We supply stainless pipe fittings to process plants and waterworks, and customers want a hand valve to go with them.
We need a flanged globe valve for 50 mm lines, worked by a handwheel, for both shutting off and throttling.

1. Volume is 3,000 a year. Factory cost, assembled and tested, should be no more than €180.
2. It carries water, oil, low-pressure steam and mild chemicals, from -20 to 120 °C. Working pressure is 16 bar, and the shell must pass a 24 bar water test.
3. It fits between DN50 PN16 raised-face pipe flanges: 230 ±2 mm face to face, 50 mm bore, four 18 mm holes on a 125 mm circle straddling the upright. Its flanges may be 165 mm across at most.
4. Fully open, the passage must nowhere be smaller than 1,600 mm².
5. One person, often with one hand, must close it against 16 bar with no more than 350 N at the rim. Full travel takes six turns at most.
6. It must stay at any opening with nobody holding it.
7. Shut against 16 bar of water, it may pass no more than 10 drops a minute.
8. Lines run close together: the wheel may be 220 mm across at most, and nothing may stand more than 400 mm above the pipe's centre line, even when open.
9. One fitter lifts it into place, so it may weigh 15 kg at most.
10. A weep round the spindle must be curable with a spanner while the line runs. The spindle seal must be replaceable with the valve in the line.
11. Wearing parts of the operating gear must be renewable with ordinary workshop tools.
12. We are a stainless foundry with a machine shop. Tooling must pay for itself in the first year, and one fitter assembles each valve at a bench.

The designer's answer:

**What the pressure and the hand ask for**

Against 16 bar, the pressure under a seat about 49.7 mm across pushes up with 1.6 MPa × 1,940 mm² = 3.1 kN. A metal seat also needs squeezing, so I aim for about 7.3 kN of stem thrust in normal closing.

The strength case is the operator's limit. 350 N at the middle of the rim, 88.5 mm from the axis, is 31 N m. I design for 32 N m, which the screw, at a friction of about 0.2, turns into about 14 kN. That thrust runs from the seat through stem, stem nut, yoke and bonnet studs back to the body, and every piece in the loop must take it.

**Upright stem, screw outside the fluid**

A slanted stem would ease the flow. But this stem's top stands 344 mm from the pipe's axis when open. Leaned at 45 degrees it would reach 243 mm along the pipe, well past the flange face at 115 mm and over the neighbour's pipework. An upright stem with an S-shaped partition meets the passage target, so I take that.

A screw inside the bonnet would save the 58 mm yoke window. It would also put the thread in chemicals and steam, which wash out its grease. The height limit has room, so the thread goes outside, in a yoke.

The wheel is fixed to the stem and rises with it. A wheel that stays at one height needs a turning nut on thrust bearings and a key to stop the stem turning. The cost aim rules that out.

**Getting 1,600 mm² past the disc**

The seat opening is 48 mm, or 1,810 mm². The usual rule of lifting a quarter of the bore gives 12 mm, but with a conical disc that leaves only about 1,190 mm² between the disc and the seat's top edge. A 20 mm lift gives about 2,250 mm². The half-round entry under the partition is estimated at 2,150 mm², so the seat bore is the narrowest place.

**A seat that can also throttle**

A soft seat would shut tighter, but throttled flow would wear it. Seat and disc are therefore steel cones of 30 degrees a side. The disc bears on a band only 1.5 mm high, 266 mm² in area. At 7.3 kN the band carries about 21 MPa, and at 14 kN about 54 MPa, with the 3.1 kN of pressure taken off and friction as 0.3.

The disc hangs on the stem's head with 0.3 mm of end play, so it centres itself and stops turning as it lands. The seat is cut in the body itself. A separate or hard-faced seat would last longer, but the cost aim rules it out.

The disc nut, screwed into the disc, keeps the stem's head in. Tacks would hold it, but then a worn disc or stem would call for a grinder and a welder. A 2.5 × 22 mm spring pin locks it instead. It lies across the thread, partly in the nut and partly in the disc, so the nut can't turn until the pin is punched out.

**Sizing the screw**

Six turns for 20 mm calls for a lead above 3.3 mm. Tr18 × 4 takes five turns. Its lead angle is 4.5 degrees, so it holds itself as long as thread friction stays above about 0.08.

The stem is 304. The weakest section that carries the thrust is the 13.3 mm run-out. 14 kN gives 101 MPa there, and the full 32 N m would add 69 MPa of shear, 157 MPa combined against a yield of 205, or about 160 at 120 °C, so it needs a stronger stainless bar before release. A Tr16 × 4 stem with an 11.5 mm root would reach about 230.

The nut is bronze, so that it doesn't gall on the stem, with 25 mm of full thread. It screws into the yoke's boss. Opening the valve tends to unscrew it, so a cone-pointed set screw bears on a vee round its outside.

**Wheel, sleeve and one-handed pulls**

The ductile iron wheel is 194 mm across. It never touches the fluid, so iron saves stainless. It is wedged on a taper square by an M12 nut, which removes play without a shoulder; a full 18 mm shoulder couldn't pass up through the stem nut.

With the valve open, the wheel stands 108 mm above the stem nut. 350 N pulled from one side there would bend the stem with 38 N m, or 156 MPa at the thread root. A brass bush in the top of a slotted sleeve takes over after 0.1 mm of sway. The sleeve also covers most of the thread above the yoke, and its slot lets in grease.

**Two seals made of PTFE**

PTFE suits the fluids and temperatures but creeps. The 83.8 × 66 × 2 mm bonnet gasket is therefore shut in on all sides, with 0.1 mm gaps at its edges. The flanges stay 3 mm apart, so all the bolt load reaches it. Four M14 studs at 9 kN give 36 kN on 2,094 mm², or 17 MPa. Line pressure over the 84 mm recess takes off 8.9 kN and full thrust 14 kN, which leaves 6 MPa.

Five rings of braided packing seal the stem. Two nuts pull down a gland with 7.5 mm of travel. Fixed studs would be simpler, but hinged eye bolts swing clear and leave the box open for repacking. The yoke's arms stand in line with the pipe, so the gland faces front and rear.

**Castings, bar and tube at 3,000 a year**

- Body, bonnet and gland flange are investment cast in CF8, the casting grade of 304. The body needs a soluble core for its S-shaped passage. Its walls are 5.5 mm with filleted corners. A 10 mm shell would add about 52,000 mm² × 4.5 mm, or 1.9 kg, and break the mass limit.
- The wheel is sand cast with 2 degrees of draft from one parting. Its square is broached from a 12.2 mm pilot hole.
- Stem, disc, disc nut, gland ring, stem nut and bush are turned from bar. Disc and disc nut are screwed tight together, drilled for their pin through a jig's bush, and kept as a pair. The stem is ground, and hard chromed from its head to the thread's run-out.
- Eye bolts are forged and hinge pins cold headed. The sleeve is cut from 42.4 × 2 mm tube, and the gasket is turned from PTFE tube.
- Studs, nuts, washers, set screw, split pins, spring pin and packing cord are bought.

**Putting it together**

1. Tack the sleeve to the yoke. Screw in the stem nut, lock it, and press in the bush.
2. Pass gland ring and gland flange in through the yoke's window.
3. Slip the disc nut over the stem, screw it tight into the disc so that the pin's holes line up, and drive in the spring pin. Screw the stem up through the nut.
4. Wind in the packing, then fit eye bolts, pins, washers and gland nuts.
5. Fit studs and gasket to the body. Lower the bonnet with the disc lifted and tighten crosswise.
6. Fit wheel and nut, grease, and test with water.

**Check against the brief**

- Cost: not costed. Quotes for parts, assembly and test must be set against €180. The iron wheel, integral seat and rising wheel serve it.
- Shell at 24 bar: to be tested. Hoop stress in the bulb is 2.4 × 48.5 / 5.5 = 21 MPa; it is higher where the neck joins.
- Fluids and temperature: 304 and PTFE suit them, but the gasket's creep at 120 °C is to be tested.
- Pipe connection: met; 230 mm long, flanges 160 mm (165 at most), bore 50 mm, four 18 mm holes on 125 mm astride the upright.
- Passage: met, 1,810 mm² at the seat against 1,600.
- Effort: not yet shown. The screw takes about 17 N m, or 190 N of the 350, which leaves 14 N m for friction in the packing and under the stem's crown, still to be worked out. Travel is five turns of the six.
- Staying put: met; the thread holds itself above a friction of 0.08, and freshly greased it has about 0.15. Packing friction adds to it.
- Seat leakage: to be tested.
- Room: met; wheel 194 mm of 220, height 344 mm of 400 open.
- Mass: met, 13.5 kg of 15.
- Spindle seal: met; the gland nuts have 7.5 mm of take-up, and the gland lifts clear for repacking in the line.
- Renewal: met. A puller draws the bush, and a box spanner brings the stem nut out through the sleeve. Disc and stem come apart with a hammer, a pin punch, a vice and a spanner, and go together again with the same tools. A new disc comes with its nut, as the two are drilled together.
- Tooling: not costed; quotes must show that the first year repays it.
- One fitter at a bench: open until you say whether the fitter can weld the tacks; if not, the sleeve must come ready tacked.

**Weak spots still open**

- Seat and disc are both plain 304, so they can gall, and a worn seat can only be lapped again. The disc needs a harder alloy or facing before release.
- The stem's crown bears on a small spot of the disc and will bed in; how far is to be worked out.
- A one-handed 500 N pull is estimated at 217 MPa in the stem's run-out, above its yield of 205. No wheel key may be used, and the stronger bar must cover this pull.
- A freshly greased screw, at a friction of 0.15, turns 32 N m into about 17 kN, which raises the stem's run-out to about 171 MPa, above 304's hot yield, so the stronger bar must cover this too.
- The wheel nut's 25 N m puts 150 MPa in the 9.4 mm relief before torsion and about 200 with it, so it needs a torque wrench and the stronger bar.
- The thread inside the yoke's window is uncovered.
- A hinge pin can shift about 2 mm against its split pin.
- The gasket settles, so the bonnet nuts are tightened again after the test.

design.py (build123d, millimetres) builds the pieces and their assembly, and ends with product, the parts list, where each made piece names the folder of its shop programs. Its other words: bodies: what moves as one, the first standing still; joins: how the copies of a body hold; joints: a tree, each at 0 in the pose drawn; stops: copies that meet at the end of a range; order: each copy with the way it comes from, and how far; show: about six seconds of the product at work; stands: false if it is held, hung or bolted down; mounted: what a wall, door or bench holds; in_place: wound, tied or threaded where it sits; yearly: how many are made in a year; spec: the ratings, loads, sizes and flows of such a product; lead: screwed in along its way; aside: pushed off its place meanwhile.

FILE: design.py
"""Flanged stainless globe valve, DN50 PN16, with outside screw and yoke; drawn shut."""
from math import atan, cos, degrees, radians, sin, sqrt, tan

from build123d import *


# Names that end in _Z are heights above the pipe's axis.

# Pipe flanges: DN50 PN16 raised face, JB/T 79 and EN 1092-1 drilling; length to EN 558 series 1
FACE_X, BORE_D = 115, 50
FLANGE_D, FLANGE_T, RAISED_D, RAISED_ROOT_D, RAISED_H = 160, 14, 100, 104, 3
BOLT_CIRCLE, BOLT_HOLE_D = 125, 18
GROOVE_DS, GROOVE_DEPTH = (65, 75, 85), 0.5
FLANGE_X = FACE_X - RAISED_H
BACK_X = FLANGE_X - FLANGE_T
EDGE = 0.5

# Body
WALL = 5.5
BULB_R, BULB_ARC, BULB_ANGLE = 54, 108, 32
PORT_BLEND, NECK_D, NECK_BLEND, JOINT_BLEND = 7, 74, 14, 4
PAD_X, PAD_W, PAD_Y, PAD_TAPER, PAD_BLEND = 71, 23, 42, 8, 3
ARROW_L, ARROW_W, ARROW_HEAD_L, ARROW_HEAD_W, ARROW_Z, ARROW_RISE = 44, 3, 11, 9, 15, 1.5
DECK_Z, DECK_T, PARTITION_X, PARTITION_T, PARTITION_BEND, PARTITION_BLEND = 2, 8, 33, 6, 8, 3
SEAT_D, SEAT_RING_D, SEAT_Z, SEAT_ANGLE = 48, 56, 4, 30
SEAT_BAND = 1.5  # the disc bears on this height of the cone only, at about 55 MPa; above it the seat is relieved at 45 degrees
SEAT_CONE = tan(radians(SEAT_ANGLE))

# Bonnet joint: the flanges stay apart, so the studs' whole pull, 9 kN each at 25 N m, goes through the gasket
JOINT_D, JOINT_T, JOINT_Z, JOINT_GAP = 130, 14, 84, 3
STUD_CIRCLE, STUD_D, STUD_PITCH, STUD_HOLE_D, STUD_L = 105, 14, 2, 15.5, 30
# The gasket, at 17 MPa, is shut in on all four sides: by the body's recess outside, and inside by the bonnet's lip, which enters the neck
RECESS_D, RECESS_DEPTH, GASKET_BORE, GASKET_T, LIP_H, LIP_ROOM = 84, 4, 66, 2, 4, 1.5
SPIGOT_D, LIP_D = RECESS_D - 0.2, GASKET_BORE - 0.2
GASKET_Z = JOINT_Z - RECESS_DEPTH
SPIGOT_Z = GASKET_Z + GASKET_T
LIP_Z = SPIGOT_Z - LIP_H
BONNET_Z = JOINT_Z + JOINT_GAP
BONNET_TOP_Z = BONNET_Z + JOINT_T

# Stuffing box and yoke
BOX_D, BOX_TOP_Z, BOX_BLEND, RIB_BLEND = 42, 132, 7, 4
LAND_D, LAND_H = 63, 0.5
LAND_Z = BONNET_TOP_Z + LAND_H
BOX_BORE, BOX_FLOOR_Z, GUIDE_D, BACKSEAT = 28, 100, 18.3, 2
MOUTH_D, MOUTH_Z, MOUTH_LEAD_IN = 33, 128, 1  # the box's mouth is counterbored to let the gland ring's collar in
PACKING_T, PACKING_RINGS = 4, 5  # braid of 5 x 5, which the gland squeezes to this height and onto the stem
WINDOW_W, WINDOW_R, ARM_T, ARM_W, RIB_H, RIB_W, ARM_EDGE = 47, 4, 7, 27, 5, 11, 2
KNEE_Z, RIB_KNEE_Z, SHOULDER_RISE = 123, 115, 13
BOSS_D, BOSS_Z, BOSS_TOP_Z = 45, 190, 210
REGISTER_D, REGISTER_Z = 39.4, 212  # centres the sleeve, and carries the stem nut's collar
LUG_T, LUG_GAP, LUG_R, LUG_Y, LUG_ROOT_Z, PIN_Y, PIN_Z = 7.5, 10, 7, 43, 110, 35, 122
LUG_EDGE, LUG_BLEND = 1.2, 0.8
LUG_X, FOOT_X = LUG_GAP / 2 + LUG_T, BOX_D / 2 + RIB_H

# Gland
GLAND_Z, GLAND_T, GLAND_R, GLAND_L, GLAND_END_W, GLAND_HOLE_D = 149, 9, 19, 92, 15, 21
RING_Z = BOX_FLOOR_Z + PACKING_RINGS * PACKING_T
GLAND_HUB_D, GLAND_HUB_H = 32, 5.5  # the gland ring's collar continues the hub downward
TAKE_UP = 7.5  # one and a half packing widths; when it is used up, the collar still stands 3 above the box for pliers
RING_D, RING_BORE, RING_NOSE_L = BOX_BORE - 0.2, 18.5, MOUTH_Z + TAKE_UP - RING_Z
BALL_R, CUP_D, CUP_ANGLE = 36, 29, 20  # the ring's ball top lies in a cone in the hub, so uneven nuts don't cock it
CUP_SLOPE = tan(radians(CUP_ANGLE))
BALL_Z = GLAND_Z - GLAND_HUB_H + CUP_D / 2 * CUP_SLOPE - BALL_R / cos(radians(CUP_ANGLE))
EYE_D, EYE_W, EYE_SHANK_D, EYE_HOLE_D = 16, 9, 8, 8.2
EYE_BOLT_D, EYE_BOLT_PITCH, EYE_BOLT_L, EYE_THREAD_L, EYE_BOLT_HOLE_D = 10, 1.5, 48, 20, 11
PIN_TIP_D, PIN_L, SPLIT_D, SPLIT_L = 6, 31, 1.6, 20
PIN_D, PIN_HEAD_D, PIN_HEAD_H = 8, 12, 2
SPLIT_AT = 2 * LUG_X + 2.5
WASHER_T = 2

# Disc and disc nut
DISC_D, DISC_NOSE_D, DISC_NOSE_Z, DISC_RIM_Z, DISC_BACK_Z, DISC_BOSS_D, DISC_TOP_Z = 55, 20, -5, 10, 14, 38, 32
POCKET_Z, DISC_THREAD_D, DISC_THREAD_L, END_PLAY = 8, 30, 19, 0.3
DISC_NUT_BORE, DISC_NUT_FLANGE, DISC_NUT_H, DISC_NUT_FLATS = 22.4, 3, 10, 30
# A spring pin lies across the thread, partly in the nut and partly in the disc, and locks them until it is punched out
DISC_PIN_HOLE_D, DISC_PIN_BORE, DISC_PIN_L, DISC_PIN_X, DISC_PIN_Z = 2.5, 1.5, 22, -14, 23
DISC_PIN_D = DISC_PIN_HOLE_D + 0.05
FINE_PITCH, RELIEF_W, RELIEF_CUT = 1.5, 3, 2.3

# Stem, Tr18 x 4 to ISO 2904, right-handed
STEM_D, LEAD, ROOT_D, GROOVE_TIP, FLANK_ANGLE = 18, 4, 13.5, 1.4, 15
STROKE = 20
HEAD_D, HEAD_H, CROWN_H, COLLAR_D = 27, 7, 0.5, 22
CONE_TOP_Z = LIP_Z + BACKSEAT + (GUIDE_D - STEM_D) / 2 - STROKE
DISC_NUT_TIP = POCKET_Z + HEAD_H + END_PLAY - DISC_TOP_Z
RUN_OUT, RUN_OUT_D, SHANK_LEAD_IN = 6, 13.3, 1.5
# The wheel is wedged on the four flats of a square that tapers 1 in 10, with no shoulder and no play; its nut is tightened to 25 N m.
# Each flat is one unbroken face of 120 mm2; the thread's groove has to notch the corners, as this end is screwed up through the stem nut.
SQUARE, SQUARE_L, SQUARE_TOP_Z, TAPER, FLAT_RUN_OUT_R = 12, 16, 308, 0.1, 6
FLAT_ANGLE = degrees(atan(TAPER / 2))
THREAD_Z = BOSS_Z - 10 * LEAD
END_D, END_PITCH, END_RELIEF_D, END_CHAMFER, STEM_TOP_Z = 12, 1.75, 9.4, 1.2, 324
CENTRE_D = 4
CENTRE_Z = STEM_TOP_Z - CENTRE_D / 2 / tan(radians(30))

# Stem nut; it goes in and out through the sleeve, by a box spanner on its hexagon
NUT_THREAD_D, NUT_COLLAR_D, NUT_COLLAR_H, NUT_FLATS, NUT_TOP = 30, 34, 2.5, 24, 8
NUT_MINOR_D, NUT_MAJOR_D, NUT_SINK_D = 14, 18.5, 19
NUT_TIP, NUT_SINK = BOSS_Z - REGISTER_Z, (NUT_SINK_D - NUT_MINOR_D) / 2
# The lock screw's cone bears on the lower flank of a vee that runs all round the nut: at whatever angle the nut
# comes home, it is wedged down on its collar and can't rise to unscrew
LOCK_D, LOCK_PITCH, LOCK_L, LOCK_Z, LOCK_TIP_D, LOCK_TIP_R, LOCK_OFFSET = 6, 1, 10, 200, 1.5, 13, 0.3
VEE_D, VEE_AT = 2 * (LOCK_TIP_R - LOCK_OFFSET), LOCK_Z + LOCK_OFFSET - REGISTER_Z
VEE_HALF, LOCK_CONE = (LOCK_TIP_D + NUT_THREAD_D - VEE_D) / 2, (LOCK_D - LOCK_TIP_D) / 2

# Sleeve
SLEEVE_D, SLEEVE_L, SLOT_W, SLOT_L, SLOT_UP = 42.4, 80, 10, 55, 37
SLEEVE_T, SOCKET_D, SOCKET_L = 2, REGISTER_D + 0.1, 6  # both ends are bored, for the yoke's register and for the cap
CAP_D, CAP_BORE = SOCKET_D + 0.07, STEM_D + 0.2  # the cap is a bush that steadies the stem under the wheel

# Handwheel; its heights count from the parting
WHEEL_D, WHEEL_Z, WHEEL_TURN, DRAFT = 194, 308, 17, 2
RIM_W, RIM_UP, RIM_DOWN, WAVES, WAVE_R, WAVE_DEPTH = 17, 9, 5.5, 30, 25, 1.2
HUB_D, HUB_UP, HUB_DOWN = 43, 3, 14
SPOKES, SPOKE_W, SPOKE_T, DISH, CRANK_IN_R, CRANK_OUT_R, CRANK_BEND, SPOKE_EDGE = 5, 16, 8, 5, 39, 65, 30, 1.2
TURN_ARROW_AT, TURN_ARROW_ARC, TURN_ARROW_W, TURN_HEAD_L, TURN_HEAD_W, TURN_ARROW_RISE = 252, 18, 3, 9, 8, 1
PILOT_D = 12.2

ON_BASE = (Align.CENTER, Align.CENTER, Align.MIN)
UNDER_TOP = (Align.CENTER, Align.CENTER, Align.MAX)


def turned(*outline):
    """The solid of revolution about Z of an outline of (diameter, z)."""
    with BuildPart() as solid:
        with BuildSketch(Plane.XZ):
            with BuildLine():
                Polyline([(d / 2, z) for d, z in outline], close=True)
            make_face()
        revolve(axis=Axis.Z)
    return solid.part


def ring(outside, bore, low, high):
    return turned((bore, low), (outside, low), (outside, high), (bore, high))


def inside_corners(part):
    """The edges at which a casting wants a fillet."""
    normals = {}
    for face in part.faces():
        for edge in face.edges():
            normals.setdefault(edge, []).append(face.normal_at(edge @ 0.5))
    sharp = [(edge, n[0] - n[-1]) for edge, n in normals.items() if n[0].dot(n[-1]) < 0.98]
    return [edge for edge, way in sharp if part.is_inside(edge @ 0.5 + way.normalized() * 0.05)]


def circles(part, d):
    return part.edges().filter_by(GeomType.CIRCLE).filter_by(lambda e: abs(2 * e.radius - d) < 0.01)


def square_points(circle):
    """Four holes on a circle, straddling the centre lines."""
    return [(circle / 2 * cos(radians(a)), circle / 2 * sin(radians(a))) for a in range(45, 360, 90)]


def thread_grooves(root_d, open_d, start, turns):
    """The turns of a trapezoidal groove, whose middle passes +X at the height start."""
    mouth = GROOVE_TIP / 2 + abs(open_d - root_d) / 2 * tan(radians(FLANK_ANGLE))
    with BuildPart() as turn:
        with BuildSketch(Plane.XZ):
            with BuildLine():
                Polyline((root_d / 2, -GROOVE_TIP / 2), (open_d / 2, -mouth), (open_d / 2, mouth), (root_d / 2, GROOVE_TIP / 2), close=True)
            make_face()
        sweep(path=Edge.make_helix(LEAD, LEAD, root_d / 2), is_frenet=True)
    return [Pos(0, 0, start + k * LEAD) * turn.part for k in range(turns)]


def bulb(offset, reach):
    """The bulb and its two ports out to reach, grown by offset; the ports' outside is the bore plus the wall."""
    a, crown = radians(BULB_ANGLE), BULB_ARC + offset
    top, port = BULB_R + offset, BORE_D / 2 + WALL + offset
    x, r = crown * sin(a), top - crown * (1 - cos(a))
    waist_x = x + (r - port) / tan(a / 2)
    with BuildPart() as solid:
        with BuildSketch(Plane.XZ):
            with BuildLine():
                ThreePointArc((-x, -r), (0, -top), (x, -r))
                for s in (-1, 1):
                    TangentArc((s * x, -r), (s * waist_x, -port), tangent=(s * cos(a), sin(a)))
                    Polyline((s * waist_x, -port), (s * reach, -port), (s * reach, 0))
                Line((-reach, 0), (reach, 0))
            make_face()
        revolve(axis=Axis.X)
    return solid.part


def seat_outline():
    """The seating band and its relief, as (diameter, z)."""
    band_d = SEAT_D + 2 * SEAT_BAND * SEAT_CONE
    return [(SEAT_D, 0), (band_d, SEAT_BAND), (band_d + 2 * (SEAT_Z - SEAT_BAND), SEAT_Z)]


def passage(reach=FACE_X + 1, top=JOINT_Z + 1):
    """The room for the fluid: inlet chamber, seat opening, outlet chamber and neck."""
    inner, outer = PARTITION_X, PARTITION_X + PARTITION_T
    with BuildPart() as room:
        add(bulb(-WALL, reach))
        with BuildSketch(Plane.XZ) as partition:
            with BuildLine():
                Polyline((-inner, BULB_R), (-inner, DECK_Z), (outer, DECK_Z), (outer, -BULB_R), (inner, -BULB_R),
                         (inner, DECK_Z - DECK_T), (-outer, DECK_Z - DECK_T), (-outer, BULB_R), close=True)
            make_face()
            for x, bend in ((inner, PARTITION_BEND), (outer, PARTITION_BEND + PARTITION_T)):
                fillet([v for v in partition.vertices() if abs(abs(v.X) - x) < 0.01 and abs(v.Y) < DECK_T], bend)
        extrude(amount=BULB_R, both=True, mode=Mode.SUBTRACT)
        fillet(room.edges(Select.NEW), PARTITION_BLEND)
        add(Rot(0, 0, 90) * ring(NECK_D - 2 * WALL, 0, 20, top))
        add(turned((0, -1), (SEAT_RING_D + 2 * (SEAT_Z + 1), -1), (SEAT_RING_D, SEAT_Z), (0, SEAT_Z)), mode=Mode.SUBTRACT)
        add(turned((0, -DECK_T), (SEAT_D, -DECK_T), *seat_outline(), (0, SEAT_Z)))
    return room.part


def body_outside():
    under_joint = JOINT_Z - JOINT_T
    port = BORE_D + 2 * WALL
    with BuildPart() as body:
        add(bulb(0, BACK_X))
        # Pads for drain or bypass tappings
        with BuildSketch(Plane.XZ.offset(PAD_Y), Plane.XZ.offset(-PAD_Y).reverse()):
            SlotOverall(2 * PAD_X, PAD_W)
        extrude(amount=-PAD_W, taper=-PAD_TAPER)
        fillet([e for e in inside_corners(body.part) if abs(e.center().Y) < PAD_Y - 0.1], PAD_BLEND)
        Cylinder(NECK_D / 2, under_joint, align=ON_BASE)
        fillet(body.edges(Select.NEW), NECK_BLEND)
        add(turned((0, under_joint), (JOINT_D, under_joint), (JOINT_D, JOINT_Z - EDGE), (JOINT_D - 2 * EDGE, JOINT_Z), (0, JOINT_Z)))
        fillet(circles(body.part, NECK_D).group_by(Axis.Z)[-1], JOINT_BLEND)
        # Pipe flanges with raised faces
        for side in (-90, 90):
            add(Rot(0, side, 0) * turned((0, BACK_X), (FLANGE_D, BACK_X), (FLANGE_D, FLANGE_X - EDGE), (FLANGE_D - 2 * EDGE, FLANGE_X),
                                         (RAISED_ROOT_D, FLANGE_X), (RAISED_D, FACE_X), (0, FACE_X)))
        fillet([e for e in circles(body.part, port) if abs(e.center().X) > BACK_X - 1], PORT_BLEND)
        # Raised flow arrow
        with BuildSketch(Plane.XZ):
            with Locations((ARROW_L / 2 - ARROW_HEAD_L, ARROW_Z)):
                Rectangle(ARROW_L - ARROW_HEAD_L, ARROW_W, align=(Align.MAX, Align.CENTER))
                Polygon((0, -ARROW_HEAD_W / 2), (ARROW_HEAD_L, 0), (0, ARROW_HEAD_W / 2), align=None)
        arrow = extrude(amount=BULB_R + 5, mode=Mode.PRIVATE)
        add(arrow & bulb(ARROW_RISE, BACK_X))
    return body.part


def make_body():
    with BuildPart() as body:
        add(body_outside())
        add(passage(), mode=Mode.SUBTRACT)
        for side in (-90, 90):
            for d in GROOVE_DS:
                add(Rot(0, side, 0) * turned((d - 2 * GROOVE_DEPTH, FACE_X), (d, FACE_X - GROOVE_DEPTH), (d + 2 * GROOVE_DEPTH, FACE_X)), mode=Mode.SUBTRACT)
        add(ring(RECESS_D, 0, GASKET_Z, JOINT_Z), mode=Mode.SUBTRACT)
        add(ring(GASKET_BORE, 0, LIP_Z - LIP_ROOM, GASKET_Z), mode=Mode.SUBTRACT)
        with BuildSketch(Plane.YZ.offset(BACK_X), Plane.YZ.offset(-FLANGE_X)):
            with Locations(square_points(BOLT_CIRCLE)):
                Circle(BOLT_HOLE_D / 2)
        extrude(amount=FLANGE_T, mode=Mode.SUBTRACT)
        with BuildSketch(Plane.XY.offset(JOINT_Z - JOINT_T)):
            with Locations(square_points(STUD_CIRCLE)):
                Circle(STUD_D / 2)
        extrude(amount=JOINT_T, mode=Mode.SUBTRACT)
    return body.part


def yoke_frame(width, outline, bend):
    """A flat frame round the window, from half of its outline, with rounded edges."""
    with BuildPart() as frame:
        with BuildSketch(Plane.XZ) as side:
            Polygon(*outline, align=None)
            mirror(about=Plane.YZ)
            fillet([v for v in side.vertices() if abs(v.X) > WINDOW_W / 2 and v.Y > BONNET_TOP_Z], bend)
            with Locations((0, (BOX_TOP_Z + BOSS_Z) / 2)):
                RectangleRounded(WINDOW_W, BOSS_Z - BOX_TOP_Z, WINDOW_R, mode=Mode.SUBTRACT)
        extrude(amount=width / 2, both=True)
        fillet([e for f in frame.faces().filter_by(Axis.Y) for e in f.outer_wire().edges() if e.center().Z > BONNET_TOP_Z], ARM_EDGE)
    return frame.part


def lug():
    """One cheek for each eye bolt, across the stuffing box."""
    with BuildPart() as cheek:
        with BuildSketch(Plane.YZ) as side:
            Polygon((0, LUG_ROOT_Z), (LUG_Y, PIN_Z - LUG_R), (LUG_Y, PIN_Z + LUG_R), (0, BOX_TOP_Z), align=None)
            fillet(side.vertices().group_by(Axis.X)[-1], LUG_R)
            mirror(about=Plane.YZ)
        extrude(amount=LUG_T / 2, both=True)
        fillet([e for f in cheek.faces().filter_by(Axis.X) for e in f.edges()], LUG_EDGE)
    return cheek.part


def stuffing_box():
    with BuildPart() as box:
        add(ring(BOX_D, 0, BONNET_Z, BOX_TOP_Z), rotation=(0, 0, 90))
        with Locations((LUG_X - LUG_T / 2, 0), (LUG_T / 2 - LUG_X, 0)):
            add(lug())
        fillet(inside_corners(box.part), LUG_BLEND)
    return box.part


def yoke():
    """Stuffing box, two ribbed arms and the boss, blended into each other."""
    arm_x = WINDOW_W / 2 + ARM_T
    rib_x = arm_x + RIB_H
    with BuildPart() as frame:
        add(yoke_frame(ARM_W, [(0, KNEE_Z - 3), (arm_x, KNEE_Z), (arm_x, BOSS_Z + 3), (10, BOSS_Z + SHOULDER_RISE), (0, BOSS_Z + SHOULDER_RISE)], 10))
        add(yoke_frame(RIB_W, [(0, BONNET_Z + 2), (FOOT_X, BONNET_Z + 2), (FOOT_X, RIB_KNEE_Z), (rib_x, KNEE_Z + 2), (rib_x, BOSS_Z + 5),
                               (14, BOSS_TOP_Z - 2), (0, BOSS_TOP_Z - 2)], 10))
        add(ring(BOSS_D, 0, BOSS_Z, BOSS_TOP_Z), rotation=(0, 0, 90))
        add(stuffing_box())
        fillet([e for e in inside_corners(frame.part) if e.center().Z > BONNET_TOP_Z], ARM_EDGE)
    return frame.part


def rib_feet():
    """The ribs flare into the cast land on the bonnet's flange."""
    with BuildPart() as feet:
        add(ring(LAND_D, 0, BONNET_Z, LAND_Z))
        with BuildSketch(Plane.XY.offset(LAND_Z)):
            RectangleRounded(2 * FOOT_X, RIB_W, ARM_EDGE)
        extrude(amount=RIB_BLEND + 1)
        fillet(feet.faces().filter_by(Axis.Z).sort_by(Axis.Z)[1].inner_wires()[0].edges(), RIB_BLEND)
    return feet.part


def bonnet_outside():
    with BuildPart() as bonnet:
        add(turned((0, LIP_Z), (LIP_D - 2 * EDGE, LIP_Z), (LIP_D, LIP_Z + EDGE), (LIP_D, SPIGOT_Z),
                   (SPIGOT_D - 2 * EDGE, SPIGOT_Z), (SPIGOT_D, SPIGOT_Z + EDGE), (SPIGOT_D, BONNET_Z), (JOINT_D - 2 * EDGE, BONNET_Z),
                   (JOINT_D, BONNET_Z + EDGE), (JOINT_D, BONNET_TOP_Z - EDGE), (JOINT_D - 2 * EDGE, BONNET_TOP_Z), (LAND_D, BONNET_TOP_Z),
                   (LAND_D, LAND_Z), (BOX_D, LAND_Z), (BOX_D, LUG_ROOT_Z), (0, LUG_ROOT_Z)), rotation=(0, 0, 90))
        fillet(circles(bonnet.part, BOX_D).sort_by(Axis.Z)[0], BOX_BLEND)
        add(rib_feet())
        add(yoke())
        add(turned((0, BOSS_TOP_Z), (REGISTER_D, BOSS_TOP_Z), (REGISTER_D, REGISTER_Z - EDGE), (REGISTER_D - 2 * EDGE, REGISTER_Z), (0, REGISTER_Z)))
    return bonnet.part

def make_bonnet():
    with BuildPart() as bonnet:
        add(bonnet_outside())
        with BuildSketch(Plane.YZ):
            with Locations((-PIN_Y, PIN_Z), (PIN_Y, PIN_Z)):
                Circle(EYE_HOLE_D / 2)
        extrude(amount=LUG_X, both=True, mode=Mode.SUBTRACT)
        # Backseat, stem guide, stuffing box and the stem nut's thread
        add(turned((0, LIP_Z), (GUIDE_D + 2 * BACKSEAT, LIP_Z), (GUIDE_D, LIP_Z + BACKSEAT), (GUIDE_D, BOX_FLOOR_Z), (BOX_BORE, BOX_FLOOR_Z),
                   (BOX_BORE, MOUTH_Z - MOUTH_LEAD_IN), (BOX_BORE + 2 * MOUTH_LEAD_IN, MOUTH_Z), (MOUTH_D, MOUTH_Z), (MOUTH_D, BOX_TOP_Z), (0, BOX_TOP_Z)),
            mode=Mode.SUBTRACT)
        add(ring(NUT_THREAD_D, 0, BOSS_Z - 1, REGISTER_Z), mode=Mode.SUBTRACT)
        with Locations(Plane((0, BOSS_D / 2, LOCK_Z), z_dir=(0, 1, 0))):
            Hole(LOCK_D / 2, BOSS_D / 2)
        with BuildSketch(Plane.XY.offset(BONNET_Z)):
            with Locations(square_points(STUD_CIRCLE)):
                Circle(STUD_HOLE_D / 2)
        extrude(amount=JOINT_T, mode=Mode.SUBTRACT)
    return bonnet.part


def make_gasket():
    return ring(SPIGOT_D, GASKET_BORE, 0, GASKET_T)


def make_packing_ring():
    return ring(BOX_BORE, STEM_D, 0, PACKING_T)


def ball_top(d):
    """The point of the gland ring's ball at a diameter, as (diameter, height above the packing)."""
    return d, BALL_Z + sqrt(BALL_R ** 2 - (d / 2) ** 2) - RING_Z

def make_gland_ring():
    """About the face that bears on the packing."""
    outline = [(d / 2, z) for d, z in (ball_top(RING_BORE), (RING_BORE, 0), (RING_D - 2 * EDGE, 0), (RING_D, EDGE), (RING_D, RING_NOSE_L),
                                       (GLAND_HUB_D - 2 * EDGE, RING_NOSE_L), (GLAND_HUB_D, RING_NOSE_L + EDGE), ball_top(GLAND_HUB_D))]
    with BuildPart() as follower:
        with BuildSketch(Plane.XZ):
            with BuildLine():
                Polyline(outline)
                RadiusArc(outline[0], outline[-1], BALL_R)
            make_face()
        revolve(axis=Axis.Z)
    return follower.part


def make_gland_flange():
    with BuildPart() as flange:
        with BuildSketch() as plan:
            Polygon((GLAND_END_W / 2, -GLAND_L / 2), (GLAND_R + 1, 0), (GLAND_END_W / 2, GLAND_L / 2),
                    (-GLAND_END_W / 2, GLAND_L / 2), (-GLAND_R - 1, 0), (-GLAND_END_W / 2, -GLAND_L / 2), align=None)
            fillet(plan.vertices().group_by(Axis.Y)[1], GLAND_R)
            fillet([v for v in plan.vertices() if abs(v.Y) > PIN_Y], 1.5)
        extrude(amount=GLAND_T)
        fillet(flange.edges().filter_by(Plane.XY), 0.8)
        Cylinder(GLAND_HUB_D / 2, GLAND_HUB_H, align=UNDER_TOP)
        fillet(circles(flange.part, GLAND_HUB_D), 1)
        add(turned((0, -GLAND_HUB_H), (CUP_D, -GLAND_HUB_H), (0, CUP_D / 2 * CUP_SLOPE - GLAND_HUB_H)), mode=Mode.SUBTRACT)
        Hole(GLAND_HOLE_D / 2)
        with Locations((0, -PIN_Y), (0, PIN_Y)):
            Hole(EYE_BOLT_HOLE_D / 2)
    return flange.part


def eye():
    with BuildPart() as ball:
        Sphere(EYE_D / 2, rotation=(0, 90, 0))
        Box(EYE_W, EYE_D + 1, EYE_D + 1, mode=Mode.INTERSECT)
    return ball.part


def make_eye_bolt():
    """About the middle of its eye."""
    thread = EYE_BOLT_L - EYE_THREAD_L
    with BuildPart() as bolt:
        add(eye())
        add(turned((0, 0), (EYE_SHANK_D, 0), (EYE_SHANK_D, thread - 1), (EYE_BOLT_D, thread), (EYE_BOLT_D, EYE_BOLT_L - 1), (EYE_BOLT_D - 2, EYE_BOLT_L), (0, EYE_BOLT_L)))
        Cylinder(EYE_HOLE_D / 2, EYE_W, rotation=(0, 90, 0), mode=Mode.SUBTRACT)
    return bolt.part


def pin_outline():
    """From under its head; the shank fills both lugs, and a thinner tip takes the split pin."""
    return [(0, -PIN_HEAD_H), (PIN_HEAD_D, -PIN_HEAD_H), (PIN_HEAD_D, 0), (PIN_D, 0), (PIN_D, 2 * LUG_X - 1), (PIN_TIP_D, 2 * LUG_X + 1),
            (PIN_TIP_D, PIN_L - EDGE), (PIN_TIP_D - 2 * EDGE, PIN_L), (0, PIN_L)]


def make_hinge_pin():
    with BuildPart() as pin:
        add(turned(*pin_outline()))
        with Locations((0, 0, SPLIT_AT)):
            Cylinder(SPLIT_D / 2, PIN_D + 1, rotation=(0, 90, 0), mode=Mode.SUBTRACT)
    return pin.part


def make_split_pin():
    """ISO 1234 1.6 x 20 with its legs spread, about the middle of the hinge pin."""
    wire, under = 1.4, PIN_TIP_D / 2 + 0.6
    leg = SPLIT_L - 2 * under + 0.5
    with BuildPart() as pin:
        Cylinder(wire / 2, 2 * under)
        with Locations((0, 0, under + 0.8)):
            Torus(1, 0.4, rotation=(0, 90, 0))
        for lean, spread, length in ((-22, 20, leg + 2.5), (-18, -20, leg)):
            with Locations(Pos(0, 0, 0.5 - under) * Rot(lean, spread, 0)):
                Cylinder(0.5, length, align=UNDER_TOP)
    return pin.part


def disc_nose():
    """The disc's underside and its seating cone, as (diameter, height above the seat's lower edge)."""
    return [(DISC_NOSE_D, DISC_NOSE_Z), (SEAT_D - 4 * SEAT_CONE, -2), (DISC_D, (DISC_D - SEAT_D) / 2 / SEAT_CONE)]


def make_disc():
    """About the lower edge of the seat."""
    bore, thread_end = DISC_THREAD_D - FINE_PITCH, DISC_TOP_Z - DISC_THREAD_L
    with BuildPart() as disc:
        add(turned((0, DISC_NOSE_Z), *disc_nose(), (DISC_D, DISC_RIM_Z), (DISC_BOSS_D, DISC_BACK_Z), (DISC_BOSS_D, DISC_TOP_Z),
                   (DISC_THREAD_D, DISC_TOP_Z), (DISC_THREAD_D, thread_end), (bore, thread_end), (bore, POCKET_Z), (0, POCKET_Z)))
        with Locations((DISC_PIN_X, 0, DISC_PIN_Z)):
            Cylinder(DISC_PIN_HOLE_D / 2, DISC_BOSS_D, rotation=(90, 0, 0), mode=Mode.SUBTRACT)
    return disc.part


def flats(across, low, high):
    """What two spanner flats take off."""
    with BuildPart() as waste:
        with Locations((0, across, low), (0, -across, low)):
            Box(2 * across, across, high - low, align=ON_BASE)
    return waste.part


def make_disc_nut():
    """About the face that bears on the disc."""
    tip, relief = DISC_NUT_TIP, DISC_THREAD_D - RELIEF_CUT
    with BuildPart() as nut:
        add(turned((DISC_NUT_BORE, tip), (DISC_THREAD_D - 2, tip), (DISC_THREAD_D, tip + 1), (DISC_THREAD_D, -RELIEF_W), (relief, -RELIEF_W), (relief, 0),
                   (DISC_BOSS_D, 0), (DISC_BOSS_D, DISC_NUT_H), (DISC_NUT_BORE, DISC_NUT_H)))
        add(flats(DISC_NUT_FLATS, DISC_NUT_FLANGE, DISC_NUT_H), mode=Mode.SUBTRACT)
        with Locations((DISC_PIN_X, 0, DISC_PIN_Z - DISC_TOP_Z)):
            Cylinder(DISC_PIN_HOLE_D / 2, DISC_BOSS_D, rotation=(90, 0, 0), mode=Mode.SUBTRACT)
    return nut.part


def make_disc_pin():
    """ISO 8752, squeezed as in its hole, about its middle."""
    with BuildPart() as pin:
        add(ring(DISC_PIN_D, DISC_PIN_BORE, -DISC_PIN_L / 2, DISC_PIN_L / 2))
        with Locations((DISC_PIN_D / 2, 0, 0)):
            Box(DISC_PIN_D, 0.4, DISC_PIN_L + 1, mode=Mode.SUBTRACT)
    return pin.part


def make_stem():
    """At its height in the shut valve."""
    head_top, shank_top, end = POCKET_Z + HEAD_H, THREAD_Z - RUN_OUT, SQUARE_TOP_Z + RELIEF_W
    with BuildPart() as stem:
        with BuildSketch(Plane.XZ):
            with BuildLine():
                TangentArc((0, POCKET_Z), (HEAD_D / 2, POCKET_Z + CROWN_H), tangent=(1, 0))
                Polyline([(d / 2, z) for d, z in (
                    (HEAD_D, POCKET_Z + CROWN_H), (HEAD_D, head_top), (COLLAR_D, head_top), (COLLAR_D, CONE_TOP_Z - (COLLAR_D - STEM_D) / 2), (STEM_D, CONE_TOP_Z),
                    (STEM_D, shank_top - SHANK_LEAD_IN), (STEM_D - SHANK_LEAD_IN, shank_top), (RUN_OUT_D, shank_top), (RUN_OUT_D, THREAD_Z), (STEM_D, THREAD_Z),
                    (STEM_D, SQUARE_TOP_Z), (END_RELIEF_D, SQUARE_TOP_Z), (END_RELIEF_D, end), (END_D, end), (END_D, STEM_TOP_Z - END_CHAMFER),
                    (END_D - 2 * END_CHAMFER, STEM_TOP_Z), (CENTRE_D, STEM_TOP_Z), (0, CENTRE_Z), (0, POCKET_Z))])
            make_face()
        revolve(axis=Axis.Z)
        for groove in thread_grooves(ROOT_D, STEM_D + 1, THREAD_Z - LEAD / 2, (SQUARE_TOP_Z - THREAD_Z) // LEAD + 2):
            add(groove, mode=Mode.SUBTRACT)
        # The four flats of the taper square run out in an arc below the hub
        for turn in range(0, 360, 90):
            with BuildSketch(Plane.XZ.rotated((0, 0, turn))):
                with Locations(Pos(SQUARE / 2, SQUARE_TOP_Z) * Rot(0, 0, FLAT_ANGLE) * Pos(FLAT_RUN_OUT_R, -SQUARE_L / 2)):
                    SlotCenterToCenter(SQUARE_L, 2 * FLAT_RUN_OUT_R, rotation=90)
            extrude(amount=STEM_D, both=True, mode=Mode.SUBTRACT)
    return stem.part


def make_stem_nut():
    """About the face that bears on the yoke."""
    relief = NUT_THREAD_D - RELIEF_CUT
    with BuildPart() as nut:
        add(turned((NUT_MINOR_D, NUT_TIP + NUT_SINK), (NUT_SINK_D, NUT_TIP), (NUT_THREAD_D - 2, NUT_TIP), (NUT_THREAD_D, NUT_TIP + 1),
                   (NUT_THREAD_D, VEE_AT - VEE_HALF), (VEE_D, VEE_AT - LOCK_TIP_D / 2), (VEE_D, VEE_AT + LOCK_TIP_D / 2), (NUT_THREAD_D, VEE_AT + VEE_HALF),
                   (NUT_THREAD_D, -RELIEF_W), (relief, -RELIEF_W), (relief, 0), (NUT_COLLAR_D, 0), (NUT_COLLAR_D, NUT_TOP),
                   (NUT_SINK_D, NUT_TOP), (NUT_MINOR_D, NUT_TOP - NUT_SINK)))
        for groove in thread_grooves(NUT_MAJOR_D, NUT_MINOR_D - 1, NUT_TIP - LEAD, (NUT_TOP - NUT_TIP) // LEAD + 3):
            add(groove, mode=Mode.SUBTRACT)
        with BuildSketch(Plane.XY.offset(NUT_COLLAR_H)):
            Circle(NUT_COLLAR_D)
            RegularPolygon(NUT_FLATS / 2, 6, major_radius=False, mode=Mode.SUBTRACT)
        extrude(amount=NUT_TOP, mode=Mode.SUBTRACT)
    return nut.part


def make_sleeve():
    with BuildPart() as sleeve:
        add(ring(SLEEVE_D, SLEEVE_D - 2 * SLEEVE_T, 0, SLEEVE_L))
        with Locations(Location(), Location((0, 0, SLEEVE_L), (180, 0, 0))):
            add(turned((0, 0), (SOCKET_D + 2 * EDGE, 0), (SOCKET_D, EDGE), (SOCKET_D, SOCKET_L), (0, SOCKET_L)), mode=Mode.SUBTRACT)
        with BuildSketch(Plane.XZ):
            with Locations((0, SLOT_UP)):
                SlotOverall(SLOT_L, SLOT_W, rotation=90)
        extrude(amount=SLEEVE_D, mode=Mode.SUBTRACT)
    return sleeve.part


def make_sleeve_cap():
    return turned((CAP_BORE, EDGE), (CAP_BORE + 2 * EDGE, 0), (CAP_D - EDGE, 0), (CAP_D, 2 * EDGE), (CAP_D, SOCKET_L), (CAP_BORE, SOCKET_L))


def turn_arrow(r):
    """The raised double arrow on the rim, for the ways to open and to shut; about +X."""
    with BuildPart() as arrow:
        with BuildSketch(Plane.XZ.rotated((0, 0, -TURN_ARROW_ARC / 2))):
            with Locations((r, RIM_UP + TURN_ARROW_RISE)):
                Trapezoid(TURN_ARROW_W, RIM_UP / 2, 90 - DRAFT, align=(Align.CENTER, Align.MAX))
        revolve(axis=Axis.Z, revolution_arc=TURN_ARROW_ARC)
        with BuildSketch(Plane.XY.offset(RIM_UP / 2)):
            with Locations(Rot(0, 0, TURN_ARROW_ARC / 2 - 1) * Pos(r, 0)):
                Polygon((-TURN_HEAD_W / 2, 0), (TURN_HEAD_W / 2, 0), (0, TURN_HEAD_L), align=None)
            mirror(about=Plane.XZ)
        extrude(amount=RIM_UP / 2 + TURN_ARROW_RISE, taper=DRAFT)
    return arrow.part


def wheel_outside():
    """About its parting; rim, hub and spokes have their draft from it."""
    r_out, r_in, lean = WHEEL_D / 2, WHEEL_D / 2 - RIM_W, tan(radians(DRAFT))
    r_mid, top = r_out - RIM_W / 2, (SPOKE_T - DISH) / 2
    with BuildPart() as wheel:
        with BuildSketch(Plane.XZ):
            with BuildLine():
                Spline((r_in, 0), (r_mid, RIM_UP), (r_out, 0), tangents=((2 * lean, 1), (2 * lean, -1)), tangent_scalars=(1.3, 1.3))
                Spline((r_out, 0), (r_mid + 3, -RIM_DOWN), (r_in, 0), tangents=((-0.1, -1), (-0.6, 1)))
            make_face()
        revolve(axis=Axis.Z)
        # Finger waves under the rim
        with PolarLocations(r_mid, WAVES, 180 / WAVES):
            with Locations((0, 0, WAVE_DEPTH - RIM_DOWN - WAVE_R)):
                Cylinder(WAVE_R, RIM_W + 4, rotation=(0, 90, 0), mode=Mode.SUBTRACT)
        add(turned((0, -HUB_DOWN), (HUB_D - 2 * HUB_DOWN * lean - 2, -HUB_DOWN), (HUB_D - 2 * (HUB_DOWN - 1) * lean, 1 - HUB_DOWN), (HUB_D, 0),
                   (HUB_D - 2 * (HUB_UP - 1) * lean, HUB_UP - 1), (HUB_D - 2 * HUB_UP * lean - 2, HUB_UP), (0, HUB_UP)))
        with BuildPart(mode=Mode.PRIVATE) as spoke:
            with BuildSketch(Plane.XZ) as side:
                crank = [(HUB_D / 4, top), (CRANK_IN_R, top), (CRANK_OUT_R, top + DISH), (r_mid - 1, top + DISH)]
                Polygon(*[(r, z - SPOKE_T) for r, z in crank], *crank[::-1], align=None)
                fillet([v for v in side.vertices() if CRANK_IN_R - 1 < v.X < CRANK_OUT_R + 1], CRANK_BEND)
            extrude(amount=SPOKE_W, both=True)
            with BuildSketch(Plane.YZ):
                half = SPOKE_W / 2
                Polygon((half, 0), (half - 10 * lean, 10), (10 * lean - half, 10), (-half, 0), (10 * lean - half, -10), (half - 10 * lean, -10), align=None)
            extrude(amount=r_out, mode=Mode.INTERSECT)
            fillet([e for e in spoke.edges() if abs(e.center().Z) > 1 and e.bounding_box().size.X > 1], SPOKE_EDGE)
        with PolarLocations(0, SPOKES):
            add(spoke.part)
        add(turn_arrow(r_mid), rotation=(0, 0, TURN_ARROW_AT))
    return wheel.part


def square_width(z):
    """Across the taper square's flats, at a height above the wheel's parting."""
    return SQUARE + TAPER * (SQUARE_TOP_Z - WHEEL_Z - z)


def make_handwheel():
    with BuildPart() as wheel:
        add(wheel_outside())
        for z in (-HUB_DOWN, HUB_UP):
            with BuildSketch(Plane.XY.offset(z)):
                Rectangle(square_width(z), square_width(z))
        loft(mode=Mode.SUBTRACT)
        Hole(PILOT_D / 2)
    return wheel.part


def make_nut(d, across, height):
    """ISO 4032."""
    corners = across / cos(radians(30))
    bevel = (corners - across) / 2 * tan(radians(30))
    with BuildPart() as nut:
        with BuildSketch():
            RegularPolygon(corners / 2, 6)
        extrude(amount=height)
        add(turned((d, 0), (across - 0.2, 0), (corners + 0.2, bevel), (corners + 0.2, height - bevel), (across - 0.2, height), (d, height)), mode=Mode.INTERSECT)
    return nut.part


def make_stud():
    """DIN 938, from the run-out of its metal end, which jams in the body."""
    return turned((0, -STUD_D), (STUD_D - 2, -STUD_D), (STUD_D, 1 - STUD_D), (STUD_D, STUD_L - 1), (STUD_D - 2, STUD_L), (0, STUD_L))


def make_lock_screw():
    """ISO 4027, with a cone point of 90 degrees."""
    with BuildPart() as screw:
        add(turned((0, -LOCK_L), (LOCK_TIP_D, -LOCK_L), (LOCK_D, LOCK_CONE - LOCK_L), (LOCK_D, 0), (0, 0)))
        with BuildSketch():
            RegularPolygon(LOCK_D / 4, 6, major_radius=False)
        extrude(amount=-3.5, mode=Mode.SUBTRACT)
    return screw.part


AXIS_HEIGHT = FLANGE_D / 2


def at(z, x=0, y=0, turn=0):
    """A place at the height z above the pipe's axis."""
    return Location((x, y, AXIS_HEIGHT + z), (0, 0, turn))


if __name__ == "__main__":
    studs = square_points(STUD_CIRCLE)
    sides = [Rot(0, 0, turn) for turn in (0, 180)]
    packing, eye_bolt, hinge_pin, split_pin, stud = make_packing_ring(), make_eye_bolt(), make_hinge_pin(), make_split_pin(), make_stud()
    bonnet_nut, gland_nut, washer = make_nut(STUD_D, 21, 12.8), make_nut(EYE_BOLT_D, 16, 8.4), ring(20, 10.5, 0, WASHER_T)
    assembly = Compound(children=[
        at(0) * make_body(),  # Body-1
        at(GASKET_Z) * make_gasket(),  # Gasket-1
        at(0) * make_bonnet(),  # Bonnet-1
        *[at(JOINT_Z, x, y) * stud for x, y in studs],  # Stud
        *[at(BONNET_TOP_Z, x, y, turn) * bonnet_nut for (x, y), turn in zip(studs, (0, 40, 28, 0))],  # Bonnet nut
        *[at(BOX_FLOOR_Z + k * PACKING_T) * packing for k in range(PACKING_RINGS)],  # Packing ring
        at(RING_Z) * make_gland_ring(),  # Gland ring-1
        at(GLAND_Z) * make_gland_flange(),  # Gland flange-1
        *[side * at(PIN_Z, 0, -PIN_Y) * eye_bolt for side in sides],  # Eye bolt
        *[side * at(PIN_Z, LUG_X, -PIN_Y) * Rot(0, -90, 0) * hinge_pin for side in sides],  # Hinge pin
        *[side * at(PIN_Z, LUG_X - SPLIT_AT, -PIN_Y, -90) * split_pin for side in sides],  # Split pin
        *[side * at(GLAND_Z + GLAND_T, 0, -PIN_Y) * washer for side in sides],  # Gland washer
        *[side * at(GLAND_Z + GLAND_T + WASHER_T, 0, -PIN_Y, 30) * gland_nut for side in sides],  # Gland nut
        at(REGISTER_Z, turn=WHEEL_TURN) * make_stem_nut(),  # Stem nut-1
        at(LOCK_Z, 0, LOCK_TIP_R + LOCK_L) * Rot(-90, 0, 0) * make_lock_screw(),  # Lock screw-1
        at(BOSS_TOP_Z) * make_sleeve(),  # Sleeve-1
        at(BOSS_TOP_Z + SLEEVE_L - SOCKET_L) * make_sleeve_cap(),  # Sleeve cap-1
        at(0, turn=WHEEL_TURN) * make_stem(),  # Stem-1
        at(0) * make_disc(),  # Disc-1
        at(DISC_TOP_Z) * make_disc_nut(),  # Disc nut-1
        at(DISC_PIN_Z, DISC_PIN_X) * Rot(90, 0, 0) * make_disc_pin(),  # Disc pin-1
        at(WHEEL_Z, turn=WHEEL_TURN) * make_handwheel(),  # Handwheel-1
        at(WHEEL_Z + HUB_UP, turn=WHEEL_TURN) * make_nut(END_D, 18, 10.8),  # Wheel nut-1
    ])


def copies(name, count):
    return [f"{name}-{k + 1}" for k in range(count)]


def thread(male, d, pitch, start, end):
    return {"male": male, "d": d, "pitch": pitch, "from": list(start), "to": list(end)}


def stainless(folder, finish="stainless steel", **more):
    return {"folder": folder, "material": "stainless steel 304", "finish": finish, **more}


def a2(name, **more):
    return {"bought": name, "material": "stainless steel 304", "finish": "stainless steel", **more}


OPEN, RATED_BAR = 360 * STROKE / LEAD, 16
UP, DOWN = [0, 0, 1], [0, 0, -1]
product = {
    "name": "Flanged globe valve DN50 PN16",
    "yearly": 3000,

    "pieces": {
        # Body, bonnet and gland flange are CF8, the casting grade of 304
        "Body": stainless("body", threads=[thread(False, STUD_D, STUD_PITCH, (x, y, JOINT_Z - JOINT_T), (x, y, JOINT_Z)) for x, y in square_points(STUD_CIRCLE)]),
        "Bonnet": stainless("bonnet", threads=[thread(False, NUT_THREAD_D, FINE_PITCH, (0, 0, BOSS_Z), (0, 0, REGISTER_Z))]),
        "Gasket": {"folder": "gasket", "material": "PTFE", "finish": "white plastic"},
        "Packing ring": {"bought": f"braided PTFE packing cord 5 x 5, cut to a ring {STEM_D} x {BOX_BORE}", "material": "PTFE", "finish": "white plastic", "grams": 3},
        "Gland ring": stainless("gland_ring"),
        "Gland flange": stainless("gland_flange"),
        "Eye bolt": stainless("eye_bolt"),
        "Hinge pin": stainless("hinge_pin"),
        "Stem": stainless("stem"),  # hard chromed from its head to the thread's run-out
        "Stem nut": {"folder": "stem_nut", "material": "phosphor bronze", "finish": "bronze",
                     "threads": [thread(True, NUT_THREAD_D, FINE_PITCH, (0, 0, NUT_TIP), (0, 0, -RELIEF_W))]},
        "Disc": stainless("disc", threads=[thread(False, DISC_THREAD_D, FINE_PITCH, (0, 0, DISC_TOP_Z - DISC_THREAD_L), (0, 0, DISC_TOP_Z))]),
        "Disc nut": stainless("disc_nut", threads=[thread(True, DISC_THREAD_D, FINE_PITCH, (0, 0, DISC_NUT_TIP), (0, 0, -RELIEF_W))]),
        "Sleeve": stainless("sleeve", "polished stainless steel"),
        "Sleeve cap": {"folder": "sleeve_cap", "material": "brass C360", "finish": "brass"},
        "Handwheel": {"folder": "handwheel", "material": "ductile iron", "finish": "#16205a paint"},
        "Stud": a2(f"stud DIN 938 M{STUD_D} x {STUD_L}", grams=47, threads=[thread(True, STUD_D, STUD_PITCH, (0, 0, -STUD_D), (0, 0, 0)),
                                                                            thread(True, STUD_D, STUD_PITCH, (0, 0, 7), (0, 0, STUD_L))]),
        "Bonnet nut": a2(f"ISO4032 M{STUD_D}"),
        "Gland washer": a2(f"ISO7089 M{EYE_BOLT_D}"),
        "Gland nut": a2(f"ISO4032 M{EYE_BOLT_D}"),
        "Wheel nut": a2(f"ISO4032 M{END_D}"),
        "Lock screw": a2(f"cone point set screw ISO 4027 M{LOCK_D} x {LOCK_L}", grams=1.5,
                         threads=[thread(True, LOCK_D, LOCK_PITCH, (0, 0, LOCK_CONE - LOCK_L), (0, 0, 0))]),
        "Split pin": a2("split pin ISO 1234 1.6 x 20", set=True, grams=0.3),
        "Disc pin": a2("spring pin ISO 8752 2.5 x 22", grams=0.5),
    },
    # The gland's nuts take up the packing, and for repacking they come off, the gland lifts and the eye bolts swing 116 degrees; all count as frame
    "bodies": {"frame": ["Body-1"], "stem": ["Stem-1", "Handwheel-1", "Wheel nut-1"], "disc": ["Disc-1", "Disc nut-1", "Disc pin-1"]},
    "joins": [["Sleeve cap-1", "Sleeve-1", "press"], ["Sleeve-1", "Bonnet-1", "weld"],  # four TIG tacks, 12 long
              ["Disc pin-1", "Disc-1", "press"], ["Disc pin-1", "Disc nut-1", "press"],  # punched out to renew the disc or the stem
              ["Wheel nut-1", "Stem-1", "glue"]],  # medium-strength thread locker
    "joints": [
        {"name": "wheel", "type": "screw", "on": "frame", "moves": "stem", "at": [0, 0, AXIS_HEIGHT + BOSS_TOP_Z], "axis": UP, "pitch": LEAD, "range": [0, OPEN]},
        # The disc also has its end play, and tilts a degree to find the seat
        {"name": "swivel", "type": "hinge", "on": "stem", "moves": "disc", "at": [0, 0, AXIS_HEIGHT + DISC_TOP_Z], "axis": UP},
    ],
    "stops": [{"joint": "wheel", "at": 0, "between": ["Disc-1", "Body-1"]}, {"joint": "wheel", "at": OPEN, "between": ["Stem-1", "Bonnet-1"]}],

    "order": [
        {"put": ["Body-1"]},
        {"put": copies("Stud", 4), "from": UP, "travel": 20},
        {"put": ["Gasket-1"], "from": UP, "travel": 40},
        {"group": "top works", "steps": [
            {"put": ["Bonnet-1"]},
            {"put": ["Sleeve-1"], "from": UP, "travel": 15},
            {"put": ["Stem nut-1"], "from": UP, "travel": 105},
            {"put": ["Lock screw-1"], "from": [0, 1, 0], "travel": 12},
            {"put": ["Sleeve cap-1"], "from": UP, "travel": 10},
            {"put": ["Gland ring-1"], "path": [[0, 0, 14], [0, -60, 0]]},
            {"put": ["Gland flange-1"], "path": [[0, 0, 4], [0, -80, 0]]},
            {"group": "stem and disc", "steps": [
                {"put": ["Stem-1"]},
                {"put": ["Disc nut-1"], "from": UP, "travel": 315},
                {"put": ["Disc-1"], "from": DOWN, "travel": 30},
                {"put": ["Disc pin-1"], "from": [0, 1, 0], "travel": 30}]},
            {"put": ["@stem and disc"], "from": DOWN, "travel": 250, "lead": LEAD, "at": [0, 0, AXIS_HEIGHT]},
            # With the gland slid up the stem, each length of braid is wound round the ground shank and tamped down, joints staggered
            *[{"put": [name], "in_place": "wound"} for name in copies("Packing ring", PACKING_RINGS)],
            *[step for k, s in ((1, 1), (2, -1)) for step in (
                {"put": [f"Eye bolt-{k}"], "from": [0, -s, 0], "travel": 25, "aside": {"Gland flange-1": [0, 0, 23]}},
                {"put": [f"Hinge pin-{k}"], "from": [s, 0, 0], "travel": 35},
                {"put": [f"Split pin-{k}"], "from": UP, "travel": 22})],
            {"put": copies("Gland washer", 2), "from": UP, "travel": 13},
            {"put": copies("Gland nut", 2), "from": UP, "travel": 10}]},
        # The disc is first lapped into its seat, and stays lifted until the bonnet's nuts are tight
        {"put": ["@top works"], "from": UP, "travel": 125},
        {"put": copies("Bonnet nut", 4), "from": UP, "travel": 15},
        {"put": ["Handwheel-1"], "from": UP, "travel": 35},
        {"put": ["Wheel nut-1"], "from": UP, "travel": 15},
    ],
    "show": [{"move": {"wheel": OPEN}, "seconds": 3}, {"move": {"wheel": 0}, "seconds": 3}],
    "stands": False,
    "mounted": ["Body-1"],
    "spec": {
        "size": [2 * FACE_X, WHEEL_D, AXIS_HEIGHT + STEM_TOP_Z], "grams": 13500, "mates": [["Body-1", f"PCD {BOLT_CIRCLE}"]],
        "loads": [{"in": "Body-1", "bar": RATED_BAR}, {"in": "Bonnet-1", "bar": RATED_BAR}, {"joint": "wheel", "newton_metres": 32},
                  {"on": "Disc-1", "newtons": 3200, "way": UP}, {"on": "Stem nut-1", "newtons": 14000, "way": UP},  # the thrust of that torque
                  {"on": "Gland flange-1", "newtons": 3600, "way": UP}],
        "flows": [{"of": "water", "bar": RATED_BAR, "in": [5 - FACE_X, 0, AXIS_HEIGHT], "out": [FACE_X - 5, 0, AXIS_HEIGHT],
                   "open": {"wheel": OPEN}, "shut": {"wheel": 0}, "bore": SEAT_D}],
    },
}
